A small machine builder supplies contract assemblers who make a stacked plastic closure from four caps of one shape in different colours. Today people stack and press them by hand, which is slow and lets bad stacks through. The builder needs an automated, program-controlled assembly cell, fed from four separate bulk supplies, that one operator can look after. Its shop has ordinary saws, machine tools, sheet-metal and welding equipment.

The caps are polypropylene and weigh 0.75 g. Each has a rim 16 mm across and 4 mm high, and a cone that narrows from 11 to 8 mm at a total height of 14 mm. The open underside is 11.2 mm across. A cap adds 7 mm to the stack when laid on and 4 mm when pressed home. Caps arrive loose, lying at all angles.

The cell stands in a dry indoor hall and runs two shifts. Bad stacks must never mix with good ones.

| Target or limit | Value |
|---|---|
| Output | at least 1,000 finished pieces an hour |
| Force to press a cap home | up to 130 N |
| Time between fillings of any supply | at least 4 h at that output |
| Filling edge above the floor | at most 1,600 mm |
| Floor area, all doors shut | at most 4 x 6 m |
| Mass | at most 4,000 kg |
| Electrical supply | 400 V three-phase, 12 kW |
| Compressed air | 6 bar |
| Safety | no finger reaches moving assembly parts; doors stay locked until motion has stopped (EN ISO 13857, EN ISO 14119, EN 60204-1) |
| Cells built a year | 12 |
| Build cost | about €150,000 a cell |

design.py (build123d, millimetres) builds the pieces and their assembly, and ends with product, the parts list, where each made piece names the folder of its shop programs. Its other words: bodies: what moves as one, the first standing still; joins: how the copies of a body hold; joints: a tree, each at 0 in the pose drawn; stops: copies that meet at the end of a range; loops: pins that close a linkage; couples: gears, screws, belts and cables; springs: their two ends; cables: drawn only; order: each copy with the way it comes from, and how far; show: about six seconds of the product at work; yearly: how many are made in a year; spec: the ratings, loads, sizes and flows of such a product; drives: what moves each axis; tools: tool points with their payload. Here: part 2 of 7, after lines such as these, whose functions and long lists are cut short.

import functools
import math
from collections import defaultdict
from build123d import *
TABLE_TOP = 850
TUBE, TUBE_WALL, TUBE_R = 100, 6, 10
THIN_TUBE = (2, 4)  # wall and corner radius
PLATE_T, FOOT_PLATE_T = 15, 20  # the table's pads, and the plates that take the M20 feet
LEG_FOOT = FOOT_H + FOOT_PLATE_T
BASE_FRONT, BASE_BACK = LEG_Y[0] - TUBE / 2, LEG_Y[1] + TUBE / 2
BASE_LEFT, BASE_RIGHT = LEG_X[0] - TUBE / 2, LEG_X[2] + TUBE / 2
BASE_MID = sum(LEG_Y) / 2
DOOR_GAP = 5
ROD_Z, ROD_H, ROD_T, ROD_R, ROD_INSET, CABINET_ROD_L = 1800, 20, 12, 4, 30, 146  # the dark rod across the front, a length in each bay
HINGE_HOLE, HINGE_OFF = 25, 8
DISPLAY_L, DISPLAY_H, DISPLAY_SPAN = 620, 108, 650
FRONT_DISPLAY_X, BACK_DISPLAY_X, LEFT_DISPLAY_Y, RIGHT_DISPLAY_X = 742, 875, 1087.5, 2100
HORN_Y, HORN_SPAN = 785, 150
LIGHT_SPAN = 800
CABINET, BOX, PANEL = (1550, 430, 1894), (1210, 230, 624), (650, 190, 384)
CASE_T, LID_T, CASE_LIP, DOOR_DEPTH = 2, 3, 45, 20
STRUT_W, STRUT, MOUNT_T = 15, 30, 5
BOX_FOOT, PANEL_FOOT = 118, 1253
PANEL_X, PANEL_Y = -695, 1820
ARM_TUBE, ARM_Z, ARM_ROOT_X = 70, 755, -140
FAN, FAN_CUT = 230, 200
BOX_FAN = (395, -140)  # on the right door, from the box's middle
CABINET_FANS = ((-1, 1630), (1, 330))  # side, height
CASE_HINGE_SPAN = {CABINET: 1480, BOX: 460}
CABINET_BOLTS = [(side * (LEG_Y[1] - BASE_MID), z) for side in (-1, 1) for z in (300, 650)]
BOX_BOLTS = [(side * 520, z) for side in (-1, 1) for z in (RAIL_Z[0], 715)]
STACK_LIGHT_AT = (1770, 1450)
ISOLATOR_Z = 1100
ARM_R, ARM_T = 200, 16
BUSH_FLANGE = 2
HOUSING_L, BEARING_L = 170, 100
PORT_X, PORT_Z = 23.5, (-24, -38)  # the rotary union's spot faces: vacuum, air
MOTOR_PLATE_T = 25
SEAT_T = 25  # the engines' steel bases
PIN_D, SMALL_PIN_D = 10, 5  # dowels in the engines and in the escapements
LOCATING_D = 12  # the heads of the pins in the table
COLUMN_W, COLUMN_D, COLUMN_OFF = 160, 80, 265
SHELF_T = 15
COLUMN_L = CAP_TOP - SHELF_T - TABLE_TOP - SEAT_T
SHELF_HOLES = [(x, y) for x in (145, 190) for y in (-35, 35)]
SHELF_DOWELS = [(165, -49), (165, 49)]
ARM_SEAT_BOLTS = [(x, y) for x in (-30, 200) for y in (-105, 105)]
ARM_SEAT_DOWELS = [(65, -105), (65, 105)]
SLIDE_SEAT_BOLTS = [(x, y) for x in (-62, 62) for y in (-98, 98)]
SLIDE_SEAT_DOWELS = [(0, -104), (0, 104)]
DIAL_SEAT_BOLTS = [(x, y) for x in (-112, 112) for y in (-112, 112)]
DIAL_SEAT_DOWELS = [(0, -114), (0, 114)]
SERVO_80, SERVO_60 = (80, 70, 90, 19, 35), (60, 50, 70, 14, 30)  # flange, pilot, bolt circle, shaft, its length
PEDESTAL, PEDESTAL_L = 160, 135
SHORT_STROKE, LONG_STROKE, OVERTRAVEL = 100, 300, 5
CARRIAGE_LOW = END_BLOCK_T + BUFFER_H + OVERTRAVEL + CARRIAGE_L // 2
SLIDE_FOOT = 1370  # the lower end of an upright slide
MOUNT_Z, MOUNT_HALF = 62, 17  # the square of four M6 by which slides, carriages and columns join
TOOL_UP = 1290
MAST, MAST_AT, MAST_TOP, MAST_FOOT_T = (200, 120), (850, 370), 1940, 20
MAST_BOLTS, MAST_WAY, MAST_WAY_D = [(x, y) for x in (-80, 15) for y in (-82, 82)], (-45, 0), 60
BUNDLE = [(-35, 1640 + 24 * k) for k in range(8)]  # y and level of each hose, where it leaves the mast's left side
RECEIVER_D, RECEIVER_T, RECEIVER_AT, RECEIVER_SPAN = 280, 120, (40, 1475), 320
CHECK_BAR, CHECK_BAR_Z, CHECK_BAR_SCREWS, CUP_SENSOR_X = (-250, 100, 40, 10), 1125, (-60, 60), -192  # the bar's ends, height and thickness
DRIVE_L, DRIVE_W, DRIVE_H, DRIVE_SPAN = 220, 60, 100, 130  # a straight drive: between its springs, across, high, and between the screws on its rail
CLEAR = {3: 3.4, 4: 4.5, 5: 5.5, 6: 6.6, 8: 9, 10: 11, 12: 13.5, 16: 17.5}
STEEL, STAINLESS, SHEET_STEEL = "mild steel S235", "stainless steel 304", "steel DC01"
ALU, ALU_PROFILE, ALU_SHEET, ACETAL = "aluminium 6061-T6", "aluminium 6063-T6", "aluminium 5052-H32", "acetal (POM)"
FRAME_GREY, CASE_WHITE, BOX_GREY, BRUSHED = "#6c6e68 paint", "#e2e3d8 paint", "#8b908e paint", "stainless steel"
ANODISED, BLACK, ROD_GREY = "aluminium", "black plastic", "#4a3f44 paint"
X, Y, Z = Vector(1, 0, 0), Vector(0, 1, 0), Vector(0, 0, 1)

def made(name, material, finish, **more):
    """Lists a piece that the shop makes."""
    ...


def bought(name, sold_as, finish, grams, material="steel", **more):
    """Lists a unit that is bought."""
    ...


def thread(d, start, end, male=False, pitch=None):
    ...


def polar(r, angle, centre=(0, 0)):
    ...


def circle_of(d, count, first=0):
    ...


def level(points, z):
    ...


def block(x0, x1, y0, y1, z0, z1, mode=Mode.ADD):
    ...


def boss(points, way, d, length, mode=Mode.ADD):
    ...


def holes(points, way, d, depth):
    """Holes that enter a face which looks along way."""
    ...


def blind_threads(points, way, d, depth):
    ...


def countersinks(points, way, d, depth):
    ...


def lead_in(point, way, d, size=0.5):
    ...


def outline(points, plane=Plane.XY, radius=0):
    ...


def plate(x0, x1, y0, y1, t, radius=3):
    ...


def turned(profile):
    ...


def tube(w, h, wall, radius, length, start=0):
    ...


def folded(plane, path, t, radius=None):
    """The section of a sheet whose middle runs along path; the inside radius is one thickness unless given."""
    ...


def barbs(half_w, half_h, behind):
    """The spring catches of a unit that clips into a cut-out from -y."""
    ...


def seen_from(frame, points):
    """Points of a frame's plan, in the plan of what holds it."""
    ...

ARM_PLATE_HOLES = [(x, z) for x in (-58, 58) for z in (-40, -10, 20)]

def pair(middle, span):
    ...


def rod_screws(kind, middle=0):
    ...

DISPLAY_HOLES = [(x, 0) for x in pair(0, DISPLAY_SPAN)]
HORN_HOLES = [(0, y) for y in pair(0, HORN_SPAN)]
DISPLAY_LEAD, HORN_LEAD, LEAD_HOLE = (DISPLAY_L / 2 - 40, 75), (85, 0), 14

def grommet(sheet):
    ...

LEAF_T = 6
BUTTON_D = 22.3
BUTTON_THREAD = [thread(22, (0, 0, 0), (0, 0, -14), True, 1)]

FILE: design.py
@bought("Push button", "push button 22 mm, 24 V", "#33352f plastic", 40, "PA6", threads=BUTTON_THREAD)
def make_push_button():
    with BuildPart() as button:
        turned([(0, -30), (9, -30), (9, -14), (11, -14), (11, 0), (15, 0), (15, 9), (12, 10), (12, 13), (0, 13)])
    return button.part


@bought("Stop button", "emergency stop 22 mm, two NC contacts", "#d0281c plastic", 70, "PA6", threads=BUTTON_THREAD)
def make_stop_button():
    with BuildPart() as button:
        turned([(0, -30), (9, -30), (9, -14), (11, -14), (11, 0), (24, 0), (24, 2), (13, 2), (13, 16), (20, 19), (20, 27), (13, 32), (0, 33)])
    return button.part


@bought("Button nut", "ring nut M22 x 1", BLACK, 4, "PA6", threads=[thread(22, (0, 0, 0), (0, 0, 7), pitch=1)])
def make_button_nut():
    with BuildPart() as nut:
        turned([(11, 0), (14.5, 0), (14.5, 7), (11, 7)])
    return nut.part


@bought("Display", "LED message display 620 x 100, 24 V 30 W", "#1c1e1e plastic", 2600, "aluminium")
def make_display():
    """It faces -y."""
    with BuildPart() as display:
        block(-DISPLAY_L / 2, DISPLAY_L / 2, -5, 45, 8, DISPLAY_H + 8)
        fillet(display.edges().filter_by(Axis.Y), 6)
        block(-DISPLAY_L / 2 + 18, DISPLAY_L / 2 - 18, -5, -2, 26, DISPLAY_H - 10, Mode.SUBTRACT)
        for side in (-1, 1):
            block(side * (DISPLAY_L / 2 - 30), side * (DISPLAY_SPAN / 2 + 12), -14, 45, 0, 3)
            block(side * (DISPLAY_L / 2 - 30), side * (DISPLAY_L / 2 + 3), 0, 40, 3, 70)
        boss([(DISPLAY_LEAD[0], 45, 50)], Y, 14, 8)
        holes(level(DISPLAY_HOLES, 3), Z, CLEAR[6], 3)
    return display.part


@bought("Horn", "alarm horn 24 V 6 W, brass case", "brass", 900, "brass")
def make_horn():
    with BuildPart() as horn:
        plate(-30, 30, -HORN_SPAN / 2 - 14, HORN_SPAN / 2 + 14, 3, 10)
        turned([(0, 3), (56, 3), (56, 100), (50, 108), (20, 108), (20, 70), (0, 70)])
        block(40, 108, -28, 28, 14, 102)
        holes(level(HORN_HOLES, 3), Z, CLEAR[6], 3)
    return horn.part


@bought("Light bar", "LED machine light 780 mm, 24 V 20 W, cold white", "#dfe6ff plastic", 700, "PC")
def make_light_bar():
    with BuildPart() as light:
        block(-18, 18, -LIGHT_SPAN / 2 - 12, LIGHT_SPAN / 2 + 12, -3, 0)
        boss([(0, -LIGHT_SPAN / 2 + 15, -18)], Y, 32, LIGHT_SPAN - 30)
        with BuildSketch(), Locations(*[(0, y) for y in pair(0, LIGHT_SPAN)]):
            SlotOverall(CLEAR[6] + 3, CLEAR[6], rotation=90)
        extrude(amount=-3, mode=Mode.SUBTRACT)
    return light.part


STACK_LIGHT_HOLES, POLE_H = circle_of(54, 3, 90), 250


@bought("Stack light pole", "stack light pole with foot, 250 mm", BLACK, 220, "aluminium", threads=[thread(20, (0, 0, POLE_H), (0, 0, POLE_H + 15), True)])
def make_stack_light_pole():
    with BuildPart() as pole:
        turned([(6, 4), (11, 4), (11, 0), (35, 0), (35, 5), (18, 5), (16, 40), (12.5, 42), (12.5, POLE_H), (10, POLE_H), (10, POLE_H + 15), (6, POLE_H + 15)])
        holes(level(STACK_LIGHT_HOLES, 5), Z, CLEAR[5], 5)
    return pole.part


@bought("Stack light", "stack light 70 mm, three clear LED tiers, 24 V 6 W", "#f2f2ee plastic", 380, "PC", threads=[thread(20, (0, 0, 0), (0, 0, 18))])
def make_stack_light():
    with BuildPart() as lamp:
        turned([(10, 0), (22, 0), (35, 25), (35, 200), (28, 210), (0, 210), (0, 18), (10, 18)])
        for z in (50, 100, 150):
            revolve(outline([(33, z), (36, z), (36, z + 3), (33, z + 3)], Plane.XZ), Axis.Z, mode=Mode.SUBTRACT)
    return lamp.part


# ---------------------------------------------------------------- cabinet, feeder control box, operator panel
# A casing stands on z = 0 with its front at y = 0, and opens toward -y.

CLINCH_HOLE, SMALL_CLINCH_HOLE = 8.7, 6.4  # for M6 and M5
PANEL_SCREWS = [(side * (PANEL[0] / 2 - CASE_LIP / 2), z) for side in (-1, 1) for z in (40, PANEL[2] - 40)]
SCREEN, SCREEN_CUT, SCREEN_Z = (250, 190), (226, 166), 235
SCREEN_PLATE, SCREEN_WAY = (350, 240), (290, 200)
SCREEN_SCREWS = [(x, z) for x in pair(0, SCREEN_PLATE[0] - 26) for z in pair(SCREEN_Z, SCREEN_PLATE[1] - 26)]
PANEL_BUTTONS = [(x, 70) for x in range(-140, 141, 70)]
ISOLATOR_CUT = 48
CABINET_FOOT = LEG_FOOT + LID_T
FAN_Y = 160
STUD_Y, DOOR_STUD_X = 90, -80
CABINET_ENTRY, CABINET_TOP_ENTRY, BOX_ENTRY = (0, 440, 420, 90), (0, 1830, 160, 40), (0, 160, 420, 44)  # x, z, width, height
WALL_DUCT, WALL_DUCT_AT = (90, 40, 340), (450 - BASE_MID, 1630 - CABINET_FOOT)  # width, depth, length; on the cabinet's back
WALL_DUCT_SCREWS = [(WALL_DUCT_AT[0], z) for z in pair(WALL_DUCT_AT[1], WALL_DUCT[2] + 24)]
STRUT_X = {CABINET: 600, BOX: 450}
MOUNT = {CABINET: (680, 560, 1780), BOX: (500, 200, 560)}  # half its width, lower and upper edge
CABINET_ROD_AT = Pos(-CABINET[0] / 2, CABINET[1] - CABINET_ROD_L / 2 - 5, ROD_Z - CABINET_FOOT) * Rot(0, 0, -90)
CABINET_FEET = [(side * (CABINET[0] / 2 - 70), 70) for side in (-1, 1)]


def mount_screws(case):
    _, low, high = MOUNT[case]
    return [low + 30, high - 30] + [(low + high) / 2] * (case == CABINET)


def case_hinges(case):
    return pair(case[2] / 2, CASE_HINGE_SPAN[case])


def cut_out(plane, w, h, radius=3):
    with BuildSketch(plane) as opening:
        RectangleRounded(w, h, radius)
    extrude(opening.sketch, 2 * CASE_T, both=True, mode=Mode.SUBTRACT)


def wrapper(case):
    """Back, sides and front lips, folded from one sheet."""
    w, d, h = case
    x, lip, near, far = (w - CASE_T) / 2, w / 2 - CASE_LIP, CASE_T / 2, d - CASE_T / 2
    extrude(folded(Plane.XY, [(-lip, near), (-x, near), (-x, far), (x, far), (x, near), (lip, near)], CASE_T), h, dir=Z)


def clinch_holes(case):
    """For the hinges' nuts and the earth studs."""
    holes([(side * (case[0] / 2 - CASE_LIP / 2), 0, z) for side in (-1, 1) for z in case_hinges(case)], -Y, CLINCH_HOLE, CASE_T)
    for way in (X, -X):
        holes([way * case[0] / 2 + Vector(0, STUD_Y, case[2] / 2)], way, 6, CASE_T)


def side_wall(case, side, y, z):
    return Plane((side * case[0] / 2, y, z), x_dir=Y, z_dir=X)


@made("Cabinet body", SHEET_STEEL, CASE_WHITE)
def make_cabinet_body():
    with BuildPart() as body:
        wrapper(CABINET)
        clinch_holes(CABINET)
        holes([(x, CABINET[1], z - CABINET_FOOT) for x, z in CABINET_BOLTS], Y, CLEAR[6], CASE_T)
        holes([(x, CABINET[1], z) for x, z in WALL_DUCT_SCREWS], Y, CLINCH_HOLE, CASE_T)
        holes(level(seen_from(CABINET_ROD_AT, [(x, 0) for x in rod_screws("Cabinet")]), ROD_Z - CABINET_FOOT), -X, CLEAR[5], CASE_T)
        for x, z, w, h in (CABINET_ENTRY, CABINET_TOP_ENTRY):
            cut_out(Plane((x, CABINET[1], z), x_dir=X, z_dir=Y), w, h, 15)
        for side, z in CABINET_FANS:
            cut_out(side_wall(CABINET, side, FAN_Y, z), FAN_CUT, FAN_CUT, 1)
        cut_out(side_wall(CABINET, 1, FAN_Y, ISOLATOR_Z - CABINET_FOOT), ISOLATOR_CUT, ISOLATOR_CUT, 1)
    return body.part


@made("Box body", SHEET_STEEL, BOX_GREY)
def make_box_body():
    with BuildPart() as body:
        wrapper(BOX)
        clinch_holes(BOX)
        holes([(x, BOX[1], z - BOX_FOOT) for x, z in BOX_BOLTS], Y, CLEAR[6], CASE_T)
        x, z, w, h = BOX_ENTRY
        cut_out(Plane((x, BOX[1], z), x_dir=X, z_dir=Y), w, h, 15)
    return body.part


@made("Panel body", SHEET_STEEL, CASE_WHITE)
def make_panel_body():
    with BuildPart() as body:
        wrapper(PANEL)
        holes([(x, 0, z) for x, z in PANEL_SCREWS], -Y, CLINCH_HOLE, CASE_T)
    return body.part


def lid(case):
    plate(-case[0] / 2, case[0] / 2, 0, case[1], LID_T, 2 * CASE_T)


CABINET_FRAME = Pos(BASE_RIGHT + CABINET[1], BASE_MID, CABINET_FOOT) * Rot(0, 0, 90)
BOX_FRAME = Pos(BASE_LEFT - BOX[1], BASE_MID, BOX_FOOT) * Rot(0, 0, -90)
PANEL_FRAME = Pos(PANEL_X - PANEL[1] / 2, PANEL_Y, PANEL_FOOT) * Rot(0, 0, -90)
CABINET_DISPLAY = Pos(0, BASE_RIGHT + CABINET[1] - RIGHT_DISPLAY_X, 0)
CABINET_LIGHT = Pos(STACK_LIGHT_AT[1] - BASE_MID, BASE_RIGHT + CABINET[1] - STACK_LIGHT_AT[0], 0)
MAINS_AT = (450, 150)


@made("Cabinet top", SHEET_STEEL, CASE_WHITE)
def make_cabinet_top():
    with BuildPart() as top:
        lid(CABINET)
        holes(level(seen_from(CABINET_DISPLAY, DISPLAY_HOLES), LID_T), Z, CLINCH_HOLE, LID_T)
        holes(level(seen_from(CABINET_LIGHT, STACK_LIGHT_HOLES), LID_T), Z, SMALL_CLINCH_HOLE, LID_T)
        holes(level(seen_from(CABINET_DISPLAY, [DISPLAY_LEAD]) + seen_from(CABINET_LIGHT, [(0, 0)]), LID_T), Z, LEAD_HOLE, LID_T)
    return top.part


@made("Cabinet floor", SHEET_STEEL, CASE_WHITE)
def make_cabinet_floor():
    with BuildPart() as floor:
        lid(CABINET)
        holes(level(CABINET_FEET, LID_T), Z, 24, LID_T)
        holes([(*MAINS_AT, LID_T)], Z, 32.5, LID_T)
    return floor.part


@made("Cabinet foot plate", STEEL, CASE_WHITE)
def make_cabinet_foot_plate():
    with BuildPart() as foot:
        plate(-40, 40, -40, 40, FOOT_PLATE_T, 5)
        holes([(0, 0, FOOT_PLATE_T)], Z, 20, FOOT_PLATE_T)
    return foot.part


@made("Box lid", SHEET_STEEL, BOX_GREY)
def make_box_lid():
    with BuildPart() as top:
        lid(BOX)
    return top.part


@made("Panel top", SHEET_STEEL, CASE_WHITE)
def make_panel_top():
    with BuildPart() as top:
        lid(PANEL)
    return top.part


@made("Panel floor", SHEET_STEEL, CASE_WHITE)
def make_panel_floor():
    with BuildPart() as floor:
        lid(PANEL)
        holes([(0, PANEL[1] / 2, LID_T)], Z, 40, LID_T)
    return floor.part


@made("Panel front", SHEET_STEEL, "#cfcabd paint")
def make_panel_front():
    with BuildPart() as front:
        plate(5 - PANEL[0] / 2, PANEL[0] / 2 - 5, 3, PANEL[2] - 3, CASE_T)
        holes(level(PANEL_SCREWS, CASE_T), Z, CLEAR[6], CASE_T)
        holes(level(PANEL_BUTTONS, CASE_T), Z, BUTTON_D, CASE_T)
        holes(level(SCREEN_SCREWS, CASE_T), Z, CLINCH_HOLE, CASE_T)
        cut_out(Plane((0, SCREEN_Z, 0)), *SCREEN_WAY)
    return front.part


@made("Screen plate", SHEET_STEEL, "#cfcabd paint")
def make_screen_plate():
    with BuildPart() as bezel:
        plate(*pair(0, SCREEN_PLATE[0]), *pair(SCREEN_Z, SCREEN_PLATE[1]), CASE_T, 6)
        holes(level(SCREEN_SCREWS, CASE_T), Z, CLEAR[6], CASE_T)
        cut_out(Plane((0, SCREEN_Z, 0)), *SCREEN_CUT, 1)
    return bezel.part


def door_size(case):
    return case[0] / 2 - CASE_LIP - DOOR_GAP - 2, case[2] - 6


def hinge_x(case):
    return case[0] / 2 - CASE_LIP - DOOR_GAP / 2


def door_handle_x(case):
    return -DOOR_GAP / 2 - door_size(case)[0] + 50


def case_door(case):
    """A folded pan left of its hinge line x = 0, with its middle at z = 0."""
    w, h = door_size(case)
    x0, x1, t, bend = -DOOR_GAP / 2 - w, -DOOR_GAP / 2, CASE_T, 2 * CASE_T
    extrude(folded(Plane.XY.offset(bend + 1 - h / 2), [(x0 + t / 2, DOOR_DEPTH), (x0 + t / 2, t / 2), (x1 - t / 2, t / 2), (x1 - t / 2, DOOR_DEPTH)], t), h - 2 * bend - 2, dir=Z)
    extrude(folded(Plane.YZ.offset(x0 + bend + 1), [(DOOR_DEPTH, (t - h) / 2), (t / 2, (t - h) / 2), (t / 2, (h - t) / 2), (DOOR_DEPTH, (h - t) / 2)], t), w - 2 * bend - 2, dir=X)
    nuts = [(-HINGE_HOLE, 0, z) for z in pair(0, CASE_HINGE_SPAN[case])]
    holes(nuts, -Y, CLINCH_HOLE, t)
    holes([(door_handle_x(case), 0, z) for z in pair(0, LOCK_SPAN)], -Y, CLEAR[6], t)
    holes([(door_handle_x(case), 0, 0)], -Y, 16, t)
    holes([(DOOR_STUD_X, 0, 0)], -Y, 6, t)


LOCK_SPAN = 100


@made("Cabinet door", SHEET_STEEL, CASE_WHITE)
def make_cabinet_door():
    with BuildPart() as door:
        case_door(CABINET)
    return door.part


@made("Box door", SHEET_STEEL, BOX_GREY)
def make_box_door():
    with BuildPart() as door:
        case_door(BOX)
        cut_out(Plane((BOX_FAN[0] - hinge_x(BOX), 0, BOX_FAN[1]), x_dir=X, z_dir=Y), FAN_CUT, FAN_CUT, 1)
    return door.part


HANDLE_LOCK, KEY_LOCK = "quarter-turn lock with T-handle, key and detent", "quarter-turn lock with double-bit key and detent"
LOCK_THREADS = [thread(6, (0, 0, z), (0, -12, z)) for z in pair(0, LOCK_SPAN)]
POST_W, POST_T = 40, 15
CAM_Y, CAM_T, CAM_REACH = DOOR_DEPTH + POST_T + 0.5, 4, 45
CAM_THREAD = [thread(6, (0, CAM_Y + CAM_T - 0.3, 0), (0, CAM_Y - 8, 0))]


@functools.cache
def lock_case():
    with BuildPart() as lock:
        block(-16, 16, -15, 0, -70, 70)
        fillet(lock.edges().filter_by(Axis.Y), 8)
        holes([(0, 0, 0)], Y, 12.1, 15)
        block(0, 12, -10.05, -4.95, -12, 12, Mode.SUBTRACT)
        holes([(0, 0, z) for z in pair(0, LOCK_SPAN)], Y, 6, 12)
    return lock.part


def lock_spindle(handle):
    """Its lug has a quarter turn in the case; the cam sits on its 8 mm square."""
    with BuildPart() as spindle:
        boss([(0, -15.2, 0)], Y, 12, CAM_Y + 15.2)
        block(0, 8, -10, -5, 0, 8)
        block(-4, 4, CAM_Y, CAM_Y + CAM_T - 0.3, -4, 4)
        boss([(0, -15.2, 0)], -Y, 28 if handle else 18, 16 if handle else 3)
        if handle:
            block(-9, 9, -27, -15.2, -45, 45)
        holes([(0, CAM_Y + CAM_T, 0)], Y, 6, CAM_T + 8)
    return spindle.part


@bought("Door lock", HANDLE_LOCK, BLACK, 90, "PA6", threads=LOCK_THREADS)
def make_door_lock():
    return lock_case()


@bought("Door lock spindle", HANDLE_LOCK, BLACK, 110, "zinc", threads=CAM_THREAD)
def make_door_lock_spindle():
    return lock_spindle(True)


@bought("Key lock", KEY_LOCK, BOX_GREY, 90, "PA6", threads=LOCK_THREADS)
def make_key_lock():
    return lock_case()


@bought("Key lock spindle", KEY_LOCK, BOX_GREY, 50, "zinc", threads=CAM_THREAD)
def make_key_lock_spindle():
    return lock_spindle(False)


@bought("Lock cam", "cam 45 for a quarter-turn lock, 8 mm square", "zinc steel", 30)
def make_lock_cam():
    """Turned, it reaches 13 behind the door post; a ramp on its leading edge draws the door in."""
    with BuildPart() as cam:
        extrude(outline([(-7, CAM_Y), (9, CAM_Y), (9, CAM_Y + CAM_T), (-9, CAM_Y + CAM_T), (-9, CAM_Y + 1.5)], Plane.XY.offset(-CAM_REACH)), CAM_REACH + 10, dir=Z)
        block(-4, 4, CAM_Y, CAM_Y + CAM_T, -4, 4, Mode.SUBTRACT)
    return cam.part


def strut(case):
    with BuildPart() as bar:
        block(-STRUT_W / 2, STRUT_W / 2, -STRUT / 2, STRUT / 2, 0, case[2])
        blind_threads([(0, -STRUT / 2, z) for z in mount_screws(case)], -Y, 6, 13)
    return bar.part


@made("Cabinet strut", STEEL, CASE_WHITE)
def make_cabinet_strut():
    return strut(CABINET)


@made("Box strut", STEEL, BOX_GREY)
def make_box_strut():
    return strut(BOX)


DOOR_STOP_H = 40


@made("Door stop", STEEL, BOX_GREY)
def make_door_stop():
    """It carries one end of the door post."""
    with BuildPart() as stop:
        block(-STRUT / 2, STRUT / 2, -STRUT / 2, STRUT / 2, 0, DOOR_STOP_H)
        blind_threads([(0, -STRUT / 2, DOOR_STOP_H / 2)], -Y, 6, 13)
    return stop.part


def post_screws(case):
    return [(0, DOOR_DEPTH, z) for z in (DOOR_STOP_H / 2, case[2] - DOOR_STOP_H / 2)]


def door_post(case):
    """Both doors close on it and lock behind it; it comes out for the mounting plate."""
    with BuildPart() as bar:
        block(-POST_W / 2, POST_W / 2, DOOR_DEPTH, DOOR_DEPTH + POST_T, 2, case[2] - 2)
        countersinks(post_screws(case), -Y, 6, POST_T)
    return bar.part


@made("Cabinet door post", STEEL, CASE_WHITE)
def make_cabinet_door_post():
    return door_post(CABINET)


@made("Box door post", STEEL, BOX_GREY)
def make_box_door_post():
    return door_post(BOX)


STUD_H = 16


def earth_stud(root):
    """A clinch stud is pressed in from outside, up to its flush head. Stud, terminal, washer and nut are drawn as one, put in from the nut's side."""
    with BuildPart() as stud:
        turned([(0, 0), (7, 0), (7, 3), (5.5, 3), (5.5, 9), (3, 9), (3, STUD_H), (0, STUD_H)])
        if root:
            boss([(0, 0, 0)], -Z, 6, root)
    return stud.part


@bought("Frame earth stud", "weld stud M6 for the earth wire, with ring terminal, washer and nut", "zinc steel", 9)
def make_frame_earth_stud():
    return earth_stud(0)


@bought("Earth stud", "self-clinching stud M6 for the earth wire, with ring terminal, washer and nut", "zinc steel", 9)
def make_earth_stud():
    return earth_stud(CASE_T)


@bought("Deck earth stud", "screw-in stud M6 for the earth wire, with ring terminal, washer and nut", BRUSHED, 11, STAINLESS, threads=[thread(6, (0, 0, 0), (0, 0, -9), True)])
def make_deck_earth_stud():
    return earth_stud(9)


def entry_frame(entry):
    """It clips into a casing's back from behind. The split rubber inserts that grip each cable are left out."""
    _, _, w, h = entry
    with BuildPart() as frame:
        extrude(outline([(-w / 2 - 7, -h / 2 - 7), (w / 2 + 7, -h / 2 - 7), (w / 2 + 7, h / 2 + 7), (-w / 2 - 7, h / 2 + 7)], Plane.XZ, 20), 4, dir=-Y)
        with BuildSketch(Plane.XZ) as neck:
            RectangleRounded(w - 0.2, h - 0.2, 14.9)
        extrude(neck.sketch, 9, dir=Y)
        barbs(w / 2, 4, CASE_T)
        with BuildSketch(Plane.XZ) as way:
            RectangleRounded(w - 4, h - 4, 13)
        extrude(way.sketch, 10, both=True, mode=Mode.SUBTRACT)
    return frame.part


@bought("Cabinet entry", "clip-in cable entry gland frame 420 x 90 with grommets", BLACK, 260, "PA6")
def make_cabinet_entry():
    return entry_frame(CABINET_ENTRY)


@bought("Top entry", "clip-in cable entry gland frame 160 x 40 with grommets", BLACK, 70, "PA6")
def make_top_entry():
    return entry_frame(CABINET_TOP_ENTRY)


@bought("Box entry", "clip-in cable entry gland frame 420 x 44 with grommets", BLACK, 170, "PA6")
def make_box_entry():
    return entry_frame(BOX_ENTRY)


@bought("Wall duct", "cable duct 90 x 40 x 340 with lid", "#2340c0 plastic", 260, "PVC")
def make_wall_duct():
    w, d, length = WALL_DUCT
    with BuildPart() as way:
        tube(w, d, *THIN_TUBE, length, -length / 2)
        block(-w / 2 - 1, w / 2 + 1, d / 2 - 2, d / 2 + 1, -length / 2, length / 2)
        block(-15, 15, -d / 2, CASE_T - d / 2, *pair(0, length + 48))
        holes([(0, -d / 2, z - WALL_DUCT_AT[1]) for _, z in WALL_DUCT_SCREWS], -Y, CLEAR[6], CASE_T)
    return way.part


# Gear on the mounting plates: (x, z) of each unit's middle, and the distance between its two screws
DRIVE_AT, DRIVE_SPAN = [(80 * k - 440, 900) for k in range(12)], 190
COMPUTER_AT, COMPUTER_SPAN = [(130 * k - 290, 1250) for k in range(7)], 170
DIN_Z, LOW_DIN_Z, DIN_L, DIN_HOLES = 1580, 690, 1140, (-560, 0, 560)
DIN_SCREWS = [(x, z) for x in DIN_HOLES for z in (DIN_Z, LOW_DIN_Z)]
BRANCH = 4  # drives on one small breaker
BRANCH_X = [x - 30 for x, _ in DRIVE_AT[::BRANCH]]
BOARD_AT, BOARD, BOARD_T, STANDOFF_L = (-500, 1250), (120, 80), 1.6, 12
BOARD_SOCKETS = [(-42, 22), *[(18 * k - 36, -22) for k in range(5)], (20, 22)]  # supply, four sensors, valves, signals
BOARD_HOLES = [(x, y) for x in (-55, 55) for y in (-35, 35)]
FEED_CONTROL_AT, FEED_CONTROL_SPAN = [(130 * k - 400, 380) for k in range(4)], 220
VALVES_AT, VALVES_SPAN = (170, 380), 280
AIR_UNIT_AT, AIR_UNIT_SPAN = (350, 380), 220

def mounting_plate(case, units):
    half, low, high = MOUNT[case]
    plate(-half, half, low, high, MOUNT_T, 5)
    holes([(side * STRUT_X[case], z, MOUNT_T) for side in (-1, 1) for z in mount_screws(case)], Z, CLEAR[6], MOUNT_T)
    holes([(x, z, MOUNT_T) for places, span in units for x, middle in places for z in pair(middle, span)], Z, 5, MOUNT_T)


@made("Cabinet plate", STEEL, "zinc steel")
def make_cabinet_plate():
    with BuildPart() as mount:
        mounting_plate(CABINET, [(DRIVE_AT, DRIVE_SPAN), (COMPUTER_AT, COMPUTER_SPAN)])
        holes(level(DIN_SCREWS, MOUNT_T), Z, 5, MOUNT_T)
        holes([(BOARD_AT[0] + x, BOARD_AT[1] + z, MOUNT_T) for x, z in BOARD_HOLES], Z, 4.2, MOUNT_T)
    return mount.part


@made("Box plate", STEEL, "zinc steel")
def make_box_plate():
    with BuildPart() as mount:
        mounting_plate(BOX, [(FEED_CONTROL_AT, FEED_CONTROL_SPAN), ([VALVES_AT], VALVES_SPAN), ([AIR_UNIT_AT], AIR_UNIT_SPAN)])
    return mount.part


LUG_T = 3


def plate_unit(w, depth, span):
    """A unit with two lugs, on the wall y = 0."""
    block(-w / 2, w / 2, -depth, 0, 10 - span / 2, span / 2 - 10)
    block(-12, 12, -LUG_T, 0, -span / 2 - 8, span / 2 + 8)
    holes([(0, -LUG_T, z) for z in pair(0, span)], -Y, CLEAR[5], LUG_T)


@bought("Servo drive", "servo drive 400 V 1 kW, 4 A rated, 12 A peak, EtherCAT, safe stop 1 and torque off, braking resistor, brake output", "#2c2f33 plastic", 1500, "aluminium")
def make_servo_drive():
    with BuildPart() as drive:
        plate_unit(62, 170, DRIVE_SPAN)
        for z in (-60, 0, 55):
            block(-12, 12, -186, -170, z - 16, z + 16)
    return drive.part


@bought("Engine computer", "motion controller, industrial PC, 24 V 15 W, EtherCAT master", "#a9adb0 paint", 1100, "aluminium")
def make_engine_computer():
    with BuildPart() as computer:
        plate_unit(70, 125, COMPUTER_SPAN)
        for z in (-45, 0, 45):
            block(-9, 9, -135, -125, z - 9, z + 9)
    return computer.part


@bought("Feed controller", "vibratory feeder controller 230 V 6 A, three channels of 40 to 140 Hz, two sensor inputs, Ethernet", "#d8d8d0 paint", 1900, "aluminium")
def make_feed_controller():
    with BuildPart() as controller:
        plate_unit(100, 110, FEED_CONTROL_SPAN)
        boss([(0, -110, z) for z in (-50, 0, 50)], -Y, 22, 12)
    return controller.part


@bought("Valve block", "valve island 24 V with real-time Ethernet node: nine ejectors with blow-off and vacuum switch, eight 3/2 valves behind a 1.5 bar regulator", ANODISED, 3100, "aluminium")
def make_valve_block():
    with BuildPart() as valves:
        plate_unit(110, 45, VALVES_SPAN)
        for k in range(9):
            block(-50, 10, -95, -45, 26 * k - 115, 26 * k - 93)
            block(16, 50, -80 if k < 8 else -105, -45, 26 * k - 115, 26 * k - 93)
    return valves.part


@bought("Air unit", "filter regulator with soft start, G1/2, 6 bar", "#3a6fb0 paint", 1200, "aluminium")
def make_air_unit():
    with BuildPart() as unit:
        plate_unit(70, 20, AIR_UNIT_SPAN)
        block(-55, 55, -90, -20, -10, 50)
        boss([(0, -55, -95)], Z, 54, 190)
    return unit.part


@bought("Mounting rail", "top-hat rail EN 60715, 35 x 7.5, 1140 long", "zinc steel", 375)
def make_mounting_rail():
    with BuildPart() as rail:
        half = [(0, 13.5), (-6.5, 13.5), (-6.5, 17.5), (-7.5, 17.5), (-7.5, 12.5), (-1, 12.5)]
        extrude(outline(half + [(y, -z) for y, z in half[::-1]], Plane.YZ.offset(-DIN_L / 2)), DIN_L, dir=X)
        holes([(x, -1, 0) for x in DIN_HOLES], -Y, CLEAR[5], 1)
    return rail.part


def rail_unit(w, h, depth):
    """A unit that clips on the EN 60715 rail, with rows of terminals above and below its face."""
    with BuildPart() as unit:
        block(-w / 2, w / 2, 15 - depth, -7.5, -h / 2, h / 2)
        block(-w / 2, w / 2, -depth, 15 - depth, 18 - h / 2, h / 2 - 18)
        for side in (-1, 1):
            hook = [(-7.5, 17.6), (-6.45, 17.6), (-6.45, 16.9), (-3, 18.4), (-3, 19.2), (-7.5, 19.2)]
            extrude(outline([(y, side * z) for y, z in hook], Plane.YZ.offset(-w / 2)), w, dir=X)
    return unit.part


@bought("Breaker", "circuit breaker 400 V 32 A, three poles", "#d8d8d0 plastic", 380, "PA6")
def make_breaker():
    return rail_unit(54, 88, 76)


@bought("Small breaker", "circuit breaker 400 V 10 A, three poles", "#d8d8d0 plastic", 360, "PA6")
def make_small_breaker():
    return rail_unit(54, 88, 76)


@bought("Fuse block", "electronic fuse block 24 V, eight channels of 2 to 6 A", "#55595c plastic", 210, "PA6")
def make_fuse_block():
    return rail_unit(45, 90, 80)


@bought("Contactor", "safety contactor 400 V 40 A, coil 24 V", "#55595c plastic", 520, "PA6")
def make_contactor():
    return rail_unit(45, 86, 105)


@bought("Power supply", "power supply 400 V to 24 V 20 A, 480 W", ANODISED, 1300, "aluminium")
def make_power_supply():
    return rail_unit(80, 124, 132)


@bought("Safety controller", "two-channel safety controller 24 V, 32 inputs, delayed outputs, standstill monitor", "#e8c51c plastic", 420, "PA6")
def make_safety_controller():
    return rail_unit(90, 100, 120)


@bought("Network switch", "real-time Ethernet switch 24 V, 16 ports", "#55595c plastic", 600, "aluminium")
def make_network_switch():
    return rail_unit(74, 130, 110)


@bought("Signal module", "Ethernet I/O module 24 V, four inputs, eight outputs of 0.5 A, four powered RS-485 ports", "#55595c plastic", 320, "PA6")
def make_signal_module():
    return rail_unit(70, 100, 70)


@bought("Terminals", "row of 24 terminal blocks 400 V 41 A with earth blocks", "#8b908e plastic", 400, "PA6")
def make_terminals():
    return rail_unit(150, 64, 52)


@bought("Filter fan", "filter fan 24 V 8 W, clip-in, cut-out 200", "#e6e4dc plastic", 750, "ABS")
def make_filter_fan():
    with BuildPart() as fan:
        block(-FAN / 2, FAN / 2, -9, 0, -FAN / 2, FAN / 2)
        fillet(fan.edges().filter_by(Axis.Y), 6)
        for k in range(9):
            block(-95, 95, -9, -5, 21 * k - 88, 21 * k - 80, Mode.SUBTRACT)
        block(-10, 10, -12, -9, 94, 108)
        block(0.1 - FAN_CUT / 2, FAN_CUT / 2 - 0.1, 0, 24, 1 - FAN_CUT / 2, FAN_CUT / 2 - 1)
        boss([(0, 24, 0)], Y, 170, 36)
        barbs(FAN_CUT / 2, 12, CASE_T)
    return fan.part


@bought("Isolator", "lockable main switch 400 V 40 A, clip-in", "#d0281c plastic", 260, "PA6")
def make_isolator():
    with BuildPart() as switch:
        block(-33, 33, -8, 0, -33, 33)
        boss([(0, -8, 0)], -Y, 56, 14)
        block(-6, 6, -38, -22, -27, 27)
        block(0.1 - ISOLATOR_CUT / 2, ISOLATOR_CUT / 2 - 0.1, 0, 62, 1 - ISOLATOR_CUT / 2, ISOLATOR_CUT / 2 - 1)
        barbs(ISOLATOR_CUT / 2, 8, CASE_T)
    return switch.part


@bought("Screen", "touch panel 10 inch, 24 V 12 W, clip-in", "#8fc0e0 plastic", 1400, "PC")
def make_screen():
    with BuildPart() as screen:
        block(-SCREEN[0] / 2, SCREEN[0] / 2, -7, 0, -SCREEN[1] / 2, SCREEN[1] / 2)
        fillet(screen.edges().filter_by(Axis.Y), 8)
        block(-105, 105, -7, -5, -76, 76, Mode.SUBTRACT)
        block(0.1 - SCREEN_CUT[0] / 2, SCREEN_CUT[0] / 2 - 0.1, 0, 50, 1 - SCREEN_CUT[1] / 2, SCREEN_CUT[1] / 2 - 1)
        barbs(SCREEN_CUT[0] / 2, 12, CASE_T)
    return screen.part


@bought("Mains gland", "cable gland M32 x 1.5", "#8b908e plastic", 45, "PA6", threads=[thread(32, (0, 0, 0), (0, 0, -12), True, 1.5)])
def make_mains_gland():
    with BuildPart() as gland:
        turned([(8.2, -12), (16, -12), (16, 0), (20, 0), (20, 8), (18, 8), (18, 28), (13, 34), (8.2, 34)])
    return gland.part


@bought("Gland nut", "lock nut M32 x 1.5", "#8b908e plastic", 8, "PA6", threads=[thread(32, (0, 0, 0), (0, 0, 7), pitch=1.5)])
def make_gland_nut():
    with BuildPart() as nut:
        with BuildSketch():
            RegularPolygon(20.5, 6, major_radius=False)
            Circle(16, mode=Mode.SUBTRACT)
        extrude(amount=7)
    return nut.part


@made("Interface board", "FR4", "green")
def make_interface_board():
    """It spreads fused 24 V to the valve block and the four part sensors."""
    with BuildPart() as board:
        plate(-BOARD[0] / 2, BOARD[0] / 2, -BOARD[1] / 2, BOARD[1] / 2, BOARD_T, 2)
        holes(level(BOARD_HOLES, BOARD_T), Z, 3.2, BOARD_T)
    return board.part


ARM_WALL, ARM_CORNER, ARM_PLATE_T = 4, 8, 12
ARM_LENGTHS = (PANEL_FOOT - LID_T - ARM_Z, ARM_ROOT_X - PANEL_X, PANEL_Y - BASE_BACK - ARM_PLATE_T)


def arm_tube(length, turns_again=False):
    """It starts with a mitre, and ends square or with a second mitre across the first."""
    with BuildPart() as bar:
        tube(ARM_TUBE, ARM_TUBE, ARM_WALL, ARM_CORNER, length + ARM_TUBE * (1 + turns_again), -ARM_TUBE)
        split(bisect_by=Plane((0, 0, 0), z_dir=(-1, 0, 1)))
        if turns_again:
            split(bisect_by=Plane((0, 0, length), z_dir=(0, -1, -1)))
    return bar.part


@made("Panel post", STEEL, CASE_WHITE)
def make_panel_post():
    return arm_tube(ARM_LENGTHS[0])


@made("Panel arm", STEEL, CASE_WHITE)
def make_panel_arm():
    return arm_tube(ARM_LENGTHS[1], True)


@made("Panel root", STEEL, CASE_WHITE)
def make_panel_root():
    return arm_tube(ARM_LENGTHS[2])


@made("Panel flange", STEEL, CASE_WHITE)
def make_panel_flange():
    with BuildPart() as flange:
        plate(-75, 75, -55, 45, ARM_PLATE_T, 6)
        holes(level(ARM_PLATE_HOLES, ARM_PLATE_T), Z, CLEAR[6], ARM_PLATE_T)
        holes([(0, 0, ARM_PLATE_T)], Z, 30, ARM_PLATE_T)
    return flange.part


# ---------------------------------------------------------------- engines: steel bases

ENGINE_GREY = "#7b7a74 paint"


def seat_holes(bolts, dowels):
    holes(level(bolts, SEAT_T), Z, CLEAR[12], SEAT_T)
    holes(level(dowels, SEAT_T), Z, LOCATING_D, SEAT_T)


@made("Arm engine base", STEEL, ENGINE_GREY)
def make_arm_engine_base():
    with BuildPart() as base:
        extrude(outline([(-95, -125), (285, -125), (320, -90), (320, 90), (285, 125), (-95, 125)], radius=8), SEAT_T, dir=Z)
        holes([(0, 0, SEAT_T)], Z, 130, SEAT_T)
        holes([(COLUMN_OFF - 8, 0, SEAT_T)], Z, 44, SEAT_T)
        seat_holes(ARM_SEAT_BOLTS, ARM_SEAT_DOWELS)
    return base.part


HAND_HOLE_D, HAND_HOLE_Z, COLUMN_COVER = 32, 290, (60, 160)
COLUMN_COVER_HOLES = [(0, z) for z in pair(0, COLUMN_COVER[1] - 24)]


@made("Arm column", STEEL, ENGINE_GREY)
def make_arm_column():
    with BuildPart() as column:
        tube(COLUMN_D, COLUMN_W, TUBE_WALL, TUBE_R, COLUMN_L)
        holes([(COLUMN_D / 2, 0, HAND_HOLE_Z)], X, HAND_HOLE_D, TUBE_WALL)  # the cables are drawn in through it
        holes([(COLUMN_D / 2, y, HAND_HOLE_Z + z) for y, z in COLUMN_COVER_HOLES], X, 5, TUBE_WALL)
    return column.part


@made("Column cover", STAINLESS, BRUSHED)
def make_column_cover():
    with BuildPart() as cover:
        plate(*pair(0, COLUMN_COVER[0]), *pair(0, COLUMN_COVER[1]), CASE_T, 8)
        holes(level(COLUMN_COVER_HOLES, CASE_T), Z, CLEAR[5], CASE_T)
    return cover.part


@made("Column cap", STEEL, "#b9b8b0 paint")
def make_column_cap():
    with BuildPart() as cap:
        plate(125, COLUMN_OFF + COLUMN_D / 2 + 10, -COLUMN_W / 2 - 10, COLUMN_W / 2 + 10, SHELF_T, 6)
        holes(level(SHELF_HOLES, SHELF_T), Z, 8, SHELF_T)
        holes(level(SHELF_DOWELS, SHELF_T), Z, PIN_D, SHELF_T)
        holes([(COLUMN_OFF - 8, 0, SHELF_T)], Z, 44, SHELF_T)
    return cap.part


@made("Column shelf", STEEL, ENGINE_GREY)
def make_column_shelf():
    with BuildPart() as shelf:
        plate(125, COLUMN_OFF - COLUMN_D / 2, -60, 60, SHELF_T, 2)
        holes(level(SHELF_HOLES, SHELF_T), Z, 8, SHELF_T)
        holes(level(SHELF_DOWELS, SHELF_T), Z, PIN_D, SHELF_T)
    return shelf.part


@made("Slide engine base", STEEL, ENGINE_GREY)
def make_slide_engine_base():
    with BuildPart() as base:
        plate(-85, 85, -122, 122, SEAT_T, 8)
        holes([(0, 0, SEAT_T)], Z, 50, SEAT_T)
        seat_holes(SLIDE_SEAT_BOLTS, SLIDE_SEAT_DOWELS)
    return base.part


@bought("Column plug", "ribbed tube plug 160 x 80 with a clamping cable grommet", BLACK, 60, "PA6")
def make_column_plug():
    """It holds the cables that go to the slides."""
    with BuildPart() as plug:
        plate(1 - COLUMN_D / 2, COLUMN_D / 2 - 1, 1 - COLUMN_W / 2, COLUMN_W / 2 - 1, 4, TUBE_R)
        with BuildSketch():
            RectangleRounded(COLUMN_D - 2 * TUBE_WALL + 0.04, COLUMN_W - 2 * TUBE_WALL + 0.04, TUBE_R - TUBE_WALL)
        extrude(amount=-15)
        with BuildSketch():
            SlotOverall(44, 10.4, rotation=90)
        extrude(amount=15, both=True, mode=Mode.SUBTRACT)
    return plug.part


MOUNT_SQUARE = [(a, b) for a in (-MOUNT_HALF, MOUNT_HALF) for b in (-MOUNT_HALF, MOUNT_HALF)]


@made("Slide column", STEEL, ENGINE_GREY)
def make_slide_column():
    with BuildPart() as column:
        tube(COLUMN_D, COLUMN_W, TUBE_WALL, TUBE_R, COLUMN_L)
        holes([(COLUMN_D / 2, y, SLIDE_FOOT + MOUNT_Z + z - TABLE_TOP - SEAT_T) for y, z in MOUNT_SQUARE], X, 6, TUBE_WALL)
    return column.part


@made("Dial engine base", STEEL, ENGINE_GREY)
def make_dial_engine_base():
    with BuildPart() as base:
        plate(-135, 135, -135, 135, SEAT_T, 8)
        holes([(0, 0, SEAT_T)], Z, 146, SEAT_T)
        seat_holes(DIAL_SEAT_BOLTS, DIAL_SEAT_DOWELS)
    return base.part


@made("Pedestal", STEEL, ENGINE_GREY)
def make_pedestal():
    with BuildPart() as pedestal:
        tube(PEDESTAL, PEDESTAL, TUBE_WALL, TUBE_R, PEDESTAL_L)
    return pedestal.part


DIAL_HOUSING_BOLTS, DIAL_HOUSING_DOWELS = circle_of(160, 4, 45), circle_of(160, 2, 32)


@made("Pedestal top", STEEL, ENGINE_GREY)
def make_pedestal_top():
    with BuildPart() as top:
        plate(-92, 92, -92, 92, SHELF_T, 8)
        holes([(0, 0, SHELF_T)], Z, 124, SHELF_T)
        holes(level(DIAL_HOUSING_BOLTS, SHELF_T), Z, 8, SHELF_T)
        holes(level(DIAL_HOUSING_DOWELS, SHELF_T), Z, PIN_D, SHELF_T)
    return top.part


# ---------------------------------------------------------------- mast

MAST_FOOT = TABLE_TOP + MAST_FOOT_T
CUP_SENSOR_SCREWS, RECEIVER_PORTS = pair(0, 50), [(x, -22, -RECEIVER_D / 2 - 5) for x in (-82, -60)]


@made("Mast", STEEL, "#6f707c paint")
def make_mast():
    threads = [(RECEIVER_AT[0], z) for z in pair(RECEIVER_AT[1], RECEIVER_SPAN)] + [(x, CHECK_BAR_Z) for x in CHECK_BAR_SCREWS]
    with BuildPart() as mast:
        tube(*MAST, TUBE_WALL, TUBE_R, MAST_TOP - MAST_FOOT)
        holes([(-MAST[0] / 2, y, z - MAST_FOOT) for y, z in BUNDLE], -X, LEAD_HOLE, TUBE_WALL)
        holes([(x, -MAST[1] / 2, z - MAST_FOOT) for x, z in threads], -Y, 6, TUBE_WALL)
    return mast.part


@made("Mast foot", STEEL, "#6f707c paint")
def make_mast_foot():
    with BuildPart() as foot:
        plate(*pair(0, MAST[0] + 24), *pair(0, MAST[1] + 88), MAST_FOOT_T, 8)
        holes([(*MAST_WAY, MAST_FOOT_T)], Z, MAST_WAY_D, MAST_FOOT_T)
        holes(level(MAST_BOLTS, MAST_FOOT_T), Z, CLEAR[12], MAST_FOOT_T)
    return foot.part


@bought("Mast plug", "ribbed tube plug 200 x 120", BLACK, 140, "PA6")
def make_mast_plug():
    with BuildPart() as plug:
        plate(*pair(0, MAST[0] - 2), *pair(0, MAST[1] - 2), 4, TUBE_R)
        tube(*[side - 2 * TUBE_WALL + 0.04 for side in MAST], 3, TUBE_R - TUBE_WALL, 15, -15)
    return plug.part


@bought("Mast grommet", "snap-in grommet for a 14 mm hole in a 6 mm wall", "black rubber", 3, "rubber")
def make_mast_grommet():
    return grommet(TUBE_WALL)


@bought("Air receiver", "air receiver 5 l, 10 bar, round, with two G1/4 ports", BRUSHED, 3600, STAINLESS)
def make_air_receiver():
    """It lies on y = 0, and evens out the ejectors' draw."""
    with BuildPart() as tank:
        boss([(0, -LUG_T, 0)], -Y, RECEIVER_D - 16, RECEIVER_T)
        fillet(tank.edges().filter_by(GeomType.CIRCLE), 50)
        boss([(0, 3 - LUG_T - RECEIVER_T / 2, 0)], -Y, RECEIVER_D, 6)
        block(-20, 20, -LEAF_T, 0, *pair(0, RECEIVER_SPAN + 28))
        boss(RECEIVER_PORTS, Z, 16, 90)
        holes([(0, -LEAF_T, z) for z in pair(0, RECEIVER_SPAN)], -Y, 7, LEAF_T)
    return tank.part


@made("Check bar", STEEL, "blackened steel")
def make_check_bar():
    x0, x1, h, t = CHECK_BAR
    with BuildPart() as bar:
        plate(x0, x1, *pair(0, h), t)
        holes([(x, 0, t) for x in CHECK_BAR_SCREWS], Z, CLEAR[6], t)
        holes([(CUP_SENSOR_X + x, 0, t) for x in CUP_SENSOR_SCREWS], Z, 5, t)
    return bar.part


@bought("Cup sensor", "photoelectric sensor 24 V in a block case, cup empty", "#f2f2f4 plastic", 160, "ABS")
def make_cup_sensor():
    """It looks up at the first engine's cups as they swing back."""
    with BuildPart() as sensor:
        block(-42, 42, -22, 22, 22, 72)
        fillet(sensor.edges().filter_by(Axis.Y), 8)
        block(-34, 34, -LEAF_T, 0, -10, 22)
        holes([(0, 0, 72)], Z, 20, 2)
        holes([(x, -LEAF_T, 0) for x in CUP_SENSOR_SCREWS], -Y, CLEAR[5], LEAF_T)
    return sensor.part


# ---------------------------------------------------------------- engines: motors and couplings

MOTOR_FLANGE_T = 8
ARM_MOTOR_L, SLIDE_MOTOR_L = 160, 140
PLUG_H = 16


def servo_holes(size):
    return circle_of(size[2], 4, 45)


def servo(size, length, screw):
    """Its flange's face is z = 0; the cable leaves the plug on its +x side, away from the flange."""
    side, pilot, _, shaft, _ = size
    with BuildPart() as motor:
        block(-side / 2, side / 2, -side / 2, side / 2, -length, 0)
        chamfer(motor.edges().filter_by(Axis.Z), 3)
        for x, y in servo_holes(size):
            block(x - math.copysign(screw + 0.5, x), 2 * x, y - math.copysign(screw + 0.5, y), 2 * y, -length, -MOTOR_FLANGE_T, Mode.SUBTRACT)
        turned([(0, 0), (pilot / 2 - 0.015, 0), (pilot / 2 - 0.015, 2.5), (pilot / 2 - 0.5, 3), (0, 3)])
        block(side / 2, side / 2 + PLUG_H, -11, 11, 10 - length, 45 - length)
        holes(level(servo_holes(size), 0), Z, CLEAR[screw], MOTOR_FLANGE_T)
        holes([(0, 0, 3)], Z, shaft + 0.1, 23)
        holes([(0, 0, -20)], Z, pilot * 0.6 + 0.1, length - 60)
    return motor.part


def rotor(size, length):
    """Shaft, key and magnet rotor."""
    _, pilot, _, shaft, out = size
    with BuildPart() as part:
        r, magnets = shaft / 2, pilot * 0.3
        turned([(0, 40.05 - length), (magnets, 40.05 - length), (magnets, -20.05), (r, -20.05), (r, out - 0.5), (r - 0.5, out), (0, out)])
        block(0, r + 2, -2.5, 2.5, out - 22, out - 2)
    return part.part


ARM_SERVO = "brushless servo motor 400 V 1 kW, 3.2 N m, flange 80, absolute encoder"
SLIDE_SERVO = "brushless servo motor 400 V 400 W, 1.3 N m, flange 60, absolute encoder, 24 V brake"


@bought("Motor 80", ARM_SERVO, "#1d1e20 paint", 2700, "aluminium")
def make_motor_80():
    return servo(SERVO_80, ARM_MOTOR_L, 6)


@bought("Rotor 80", ARM_SERVO, "steel", 800)
def make_rotor_80():
    return rotor(SERVO_80, ARM_MOTOR_L)


@bought("Motor 60", SLIDE_SERVO, "#1d1e20 paint", 1350, "aluminium")
def make_motor_60():
    return servo(SERVO_60, SLIDE_MOTOR_L, 5)


@bought("Rotor 60", SLIDE_SERVO, "steel", 350)
def make_rotor_60():
    return rotor(SERVO_60, SLIDE_MOTOR_L)


def coupling(d, length, driving, driven):
    """Two clamp hubs and a bellows; the driving shaft enters at z = 0, with its key."""
    with BuildPart() as part:
        hub, r = length * 0.36, d / 2
        folds = [(r - 1 - 2.5 * (k % 2), hub + (length - 2 * hub) * k / 6) for k in range(7)]
        bore = [(driven / 2 + 0.5, length), (driven / 2, length - 0.5), (driven / 2, length / 2), (driving / 2, length / 2 - 0.5), (driving / 2, 0.5), (driving / 2 + 0.5, 0)]
        turned([(r, 0), (r, hub), *folds, (r, length - hub), (r, length), *bore])
        block(0, driving / 2 + 2.2, -2.5, 2.5, 0, length / 2 - 1, Mode.SUBTRACT)
    return part.part


ARM_COUPLING_L, SLIDE_COUPLING_L, DIAL_COUPLING_L = 56, 40, 68
SPINDLE_END = 19


@bought("Arm coupling", "bellows coupling with clamp hubs 40 x 56, bores 19, 15 N m", ANODISED, 110, "aluminium")
def make_arm_coupling():
    return coupling(40, ARM_COUPLING_L, SERVO_80[3], SPINDLE_END)


@bought("Slide coupling", "bellows coupling with clamp hubs 30 x 40, bores 14 and 10, 4.5 N m", ANODISED, 45, "aluminium")
def make_slide_coupling():
    return coupling(30, SLIDE_COUPLING_L, SERVO_60[3], 10)


@bought("Dial coupling", "bellows coupling with clamp hubs 71 x 68, bores 20, 100 N m", ANODISED, 600, "aluminium")
def make_dial_coupling():
    return coupling(71, DIAL_COUPLING_L, 20, 20)


# ---------------------------------------------------------------- arm engine
# z = 0 is the housing's nose, with the arm above it and the motor below; +x points to the column.

SPINDLE_D, BUSH_D, BUSH_L = 20, 25, 16
SEAL_W, SEAL_Z = 4, (-17, -31, -45)
CHANNEL_Y = (5, -5)  # the spindle's two bores: vacuum, air
HOUSING_FLANGE_T = 12
HOUSING_BOLTS = circle_of(SERVO_80[2], 4)
WRENCH_Z, AIR_BORE, TOOL_D = -138, 4.2, 14
SPINDLE_HOUSING = [
    (BUSH_D / 2 + 0.5, 0), (24, 0), (25, -1), (25, 16 - BEARING_L), (35, 6 - BEARING_L), (35, HOUSING_FLANGE_T - HOUSING_L),
    (54.5, HOUSING_FLANGE_T - HOUSING_L), (55, HOUSING_FLANGE_T - HOUSING_L - 0.5), (55, -HOUSING_L),
    (34.98, -HOUSING_L), (34.98, -HOUSING_L - 3.5), (34.5, -HOUSING_L - 4), (26.5, -HOUSING_L - 4), (26, -HOUSING_L - 3.5),
    (26, -BEARING_L), (BUSH_D / 2 + 0.5, -BEARING_L), (BUSH_D / 2, -BEARING_L + 0.5), (BUSH_D / 2, -0.5),
]  # fmt: skip


@made("Spindle housing", ALU, ANODISED)
def make_spindle_housing():
    """Three seals between its two bushes make the two chambers of a rotary union."""
    with BuildPart() as housing:
        turned(SPINDLE_HOUSING)
        holes(level(HOUSING_BOLTS, HOUSING_FLANGE_T - HOUSING_L), Z, CLEAR[6], HOUSING_FLANGE_T)
        holes([(25, 0, z) for z in PORT_Z], X, 5, 15)
        holes([(25, 0, z) for z in PORT_Z], X, 12, 25 - PORT_X)
        holes([(0, 35, WRENCH_Z)], Y, 12, 12)
    return housing.part


@bought("Sleeve bearing", "self-lubricating flanged sleeve bearing 20 x 25 x 16", "#4a4a48 plastic", 5, "acetal (POM)")
def make_sleeve_bearing():
    with BuildPart() as bush:
        r, outer, end = SPINDLE_D / 2, BUSH_D / 2 + 0.02, BUSH_FLANGE - BUSH_L
        turned([(r, BUSH_FLANGE), (15, BUSH_FLANGE), (15, 0), (outer, 0), (outer, end + 0.5), (outer - 0.4, end), (r, end)])
    return bush.part


SPINDLE_TOP = BUSH_FLANGE + ARM_T
COLLAR_Z = -BEARING_L - BUSH_FLANGE - 0.1
JOURNAL = SPINDLE_D - 0.08  # the bushes close a little as they are pressed in
ARM_SPINDLE = [
    (0, SPINDLE_TOP), (JOURNAL / 2 - 0.5, SPINDLE_TOP), (JOURNAL / 2, SPINDLE_TOP - 0.5), (JOURNAL / 2, COLLAR_Z), (14, COLLAR_Z),
    (14, COLLAR_Z - 5), (SPINDLE_END / 2, COLLAR_Z - 5), (SPINDLE_END / 2, -155.5), (SPINDLE_END / 2 - 0.5, -156), (0, -156),
]  # fmt: skip


@made("Arm spindle", "stainless steel 303", BRUSHED)
def make_arm_spindle():
    with BuildPart() as spindle:
        turned(ARM_SPINDLE)
        for y, z in zip(CHANNEL_Y, PORT_Z):
            outward = Y * math.copysign(1, y)
            holes([(0, y, SPINDLE_TOP)], Z, 5, 8)
            holes([(0, y, SPINDLE_TOP)], Z, AIR_BORE, SPINDLE_TOP - z + 2)
            holes([outward * JOURNAL / 2 + Z * z], outward, 3, JOURNAL / 2 - abs(y))
    return spindle.part


@bought("Spindle seal", "rotary shaft seal 20 x 25 x 4, spring-loaded PTFE lip, 10 bar", "#4a4a48 plastic", 2, "PTFE")
def make_spindle_seal():
    with BuildPart() as seal:
        lip, outer, half = JOURNAL / 2, BUSH_D / 2 + 0.02, SEAL_W / 2
        turned([(lip + 0.5, -half), (outer, -half), (outer, half), (lip + 0.5, half), (lip, 0.5), (lip, -0.5)])
    return seal.part


SPACER_D, SPACER_BORE, SPACER_EDGE = BUSH_D - 0.1, 21.5, 0.4
LANTERN_L, SPACER_L = SEAL_Z[0] - SEAL_Z[1] - SEAL_W, BEARING_L + BUSH_FLANGE - BUSH_L + SEAL_Z[2] - SEAL_W / 2
LANTERN_WAIST, LANTERN_LAND, LANTERN_HOLE = 23.4, 2, 4


def spacer_profile(length):
    r, bore = SPACER_D / 2, SPACER_BORE / 2
    return [(bore, length), (r - SPACER_EDGE, length), (r, length - SPACER_EDGE), (r, 0), (bore, 0)]


@made("Lantern ring", ALU, ANODISED)
def make_lantern_ring():
    """It keeps two seals apart; its waist and cross holes lead from the port to the spindle, however it is turned."""
    with BuildPart() as ring:
        turned(spacer_profile(LANTERN_L))
        r, z0, z1 = LANTERN_WAIST / 2, LANTERN_LAND, LANTERN_L - LANTERN_LAND
        revolve(outline([(r, z0), (BUSH_D, z0), (BUSH_D, z1), (r, z1)], Plane.XZ), Axis.Z, mode=Mode.SUBTRACT)
        for way in (X, Y, -X, -Y):
            holes([way * r + Z * LANTERN_L / 2], way, LANTERN_HOLE, r / 2)
    return ring.part


@made("Seal spacer", ALU, ANODISED)
def make_seal_spacer():
    """It backs the last seal on the bush at the motor's end."""
    with BuildPart() as sleeve:
        turned(spacer_profile(SPACER_L))
    return sleeve.part


CLAMP_X, CLAMP_HALF, SLIT, STEM_D = -24, 14, 1.5, 10
TIP_R, CYLINDER_NOSE = 12, 12


@made("Arm", ALU, ANODISED)
def make_arm():
    with BuildPart() as arm:
        with BuildSketch():
            Circle(20)
            with Locations((ARM_R, 0)):
                Circle(TIP_R)
            lean = math.degrees(math.asin((20 - TIP_R) / ARM_R))
            Polygon(polar(20, lean - 90), polar(TIP_R, lean - 90, (ARM_R, 0)), polar(TIP_R, 90 - lean, (ARM_R, 0)), polar(20, 90 - lean), align=None)
            with Locations((-15, 0)):
                RectangleRounded(40, 2 * CLAMP_HALF, 3)
            with Locations((ARM_R / 2 + 5, 0)):
                SlotOverall(130, 14, mode=Mode.SUBTRACT)
        extrude(amount=ARM_T)
        fillet([e for e in arm.edges().filter_by(Axis.Z) if -15 < e.center().X < -14], 6)
        holes([(0, 0, ARM_T)], Z, SPINDLE_D, ARM_T)
        holes([(ARM_R, 0, ARM_T)], Z, CYLINDER_NOSE, ARM_T)
        block(-40, 0, -SLIT / 2, SLIT / 2, 0, ARM_T, Mode.SUBTRACT)
        holes([(CLAMP_X, CLAMP_HALF, ARM_T / 2)], Y, CLEAR[6], CLAMP_HALF)
        holes([(CLAMP_X, 0, ARM_T / 2)], Y, 6, CLAMP_HALF)
        holes([(ARM_R + TIP_R, 0, ARM_T / 2)], X, 4, TIP_R)
    return arm.part


HOOD_X, HOOD_L, HOOD_W, HOOD_H, HOOD_EDGE, HOOD_WALL = 108, 374, 208, 185, 28, 2
HOOD_BANDS, HOOD_SCREWS = (45, 105), [(x, y) for x in (80, 112) for y in (-42, 42)]
HOOD_LEADS = [(SERVO_80[0] / 2 + PLUG_H / 2, 0), (COLUMN_OFF - 8, -8)]


@made("Motor hood", "PA12", "#1b1c1e plastic")
def make_motor_hood():
    """The round head over an engine's upper motor. Air rises through its open underside and its slots."""
    with BuildPart() as hood:
        with BuildSketch(), Locations((HOOD_X, 0)):
            SlotOverall(HOOD_L - 4, HOOD_W - 4)
        extrude(amount=HOOD_H)
        fillet(hood.edges().group_by(Axis.Z)[-1], HOOD_EDGE)
        offset(amount=-HOOD_WALL, openings=hood.faces().sort_by(Axis.Z)[0])
        for z in HOOD_BANDS:
            with BuildSketch(Plane.XY.offset(z)), Locations((HOOD_X, 0)):
                SlotOverall(HOOD_L, HOOD_W)
                SlotOverall(HOOD_L - 6, HOOD_W - 6, mode=Mode.SUBTRACT)
            extrude(amount=12)
        block(66, 126, *pair(0, HOOD_W - 7), 0, LEAF_T)
        block(94.5, 97.5, *pair(0, HOOD_W - 7), 0, 40)
        holes(level(HOOD_SCREWS, LEAF_T), Z, 7, LEAF_T)
        holes(level(HOOD_SCREWS, HOOD_H), Z, 13, HOOD_WALL)
        holes(level(HOOD_LEADS, HOOD_H), Z, 22, 2 * HOOD_WALL)
        with BuildSketch(Plane.XY.offset(HOOD_H)), Locations(*[(x, 0) for x in (-20, -4, 12, 150, 166, 182, 198)]):
            SlotOverall(90, 6, rotation=90)
        extrude(amount=-HOOD_WALL, mode=Mode.SUBTRACT)
    return hood.part


@made("Motor plate", ALU, ANODISED)
def make_motor_plate():
    with BuildPart() as bracket:
        plate(-60, 210, -60, 60, MOTOR_PLATE_T, 10)
        holes([(0, 0, MOTOR_PLATE_T)], Z, SERVO_80[1], MOTOR_PLATE_T)
        lead_in((0, 0, MOTOR_PLATE_T), Z, SERVO_80[1])
        lead_in((0, 0, 0), -Z, SERVO_80[1])
        holes(level(HOUSING_BOLTS + servo_holes(SERVO_80) + HOOD_SCREWS, MOTOR_PLATE_T), Z, 6, MOTOR_PLATE_T)
        holes(level(SHELF_HOLES, MOTOR_PLATE_T), Z, CLEAR[8], MOTOR_PLATE_T)
        holes(level(SHELF_DOWELS, MOTOR_PLATE_T), Z, PIN_D, MOTOR_PLATE_T)
    return bracket.part


HOLDER_H = 48
STEM = STEM_D - 0.04


def tool_profile(length, stem, d=TOOL_D):
    """A tool hangs from its shoulder at z = 0."""
    return [(0, stem), (STEM / 2 - 0.5, stem), (STEM / 2, stem - 0.5), (STEM / 2, 0), (d / 2, 0), (d / 2, 0.5 - length), (d / 2 - 0.5, -length), (0, -length)]


NOSE_BORE, CUP_PROUD = 6.5, 1
RAM_L = SLIDE_FOOT + CARRIAGE_LOW + SHORT_STROKE - HOLDER_H / 2 - TOOL_UP

# A tool cylinder stands on a lower arm by its lower nose, or hangs from an upper arm by its upper one; z = 0 is its lower shoulder.
# At 1.5 bar its 188 mm2 give 28 N, against a return spring of 8 to 14 N. The vacuum reaches the cup through a tube inside the rod.
TOOL_CYLINDER = "single-acting pneumatic cylinder 16 x 30 with return spring, hollow rod for vacuum and two push-in fittings"
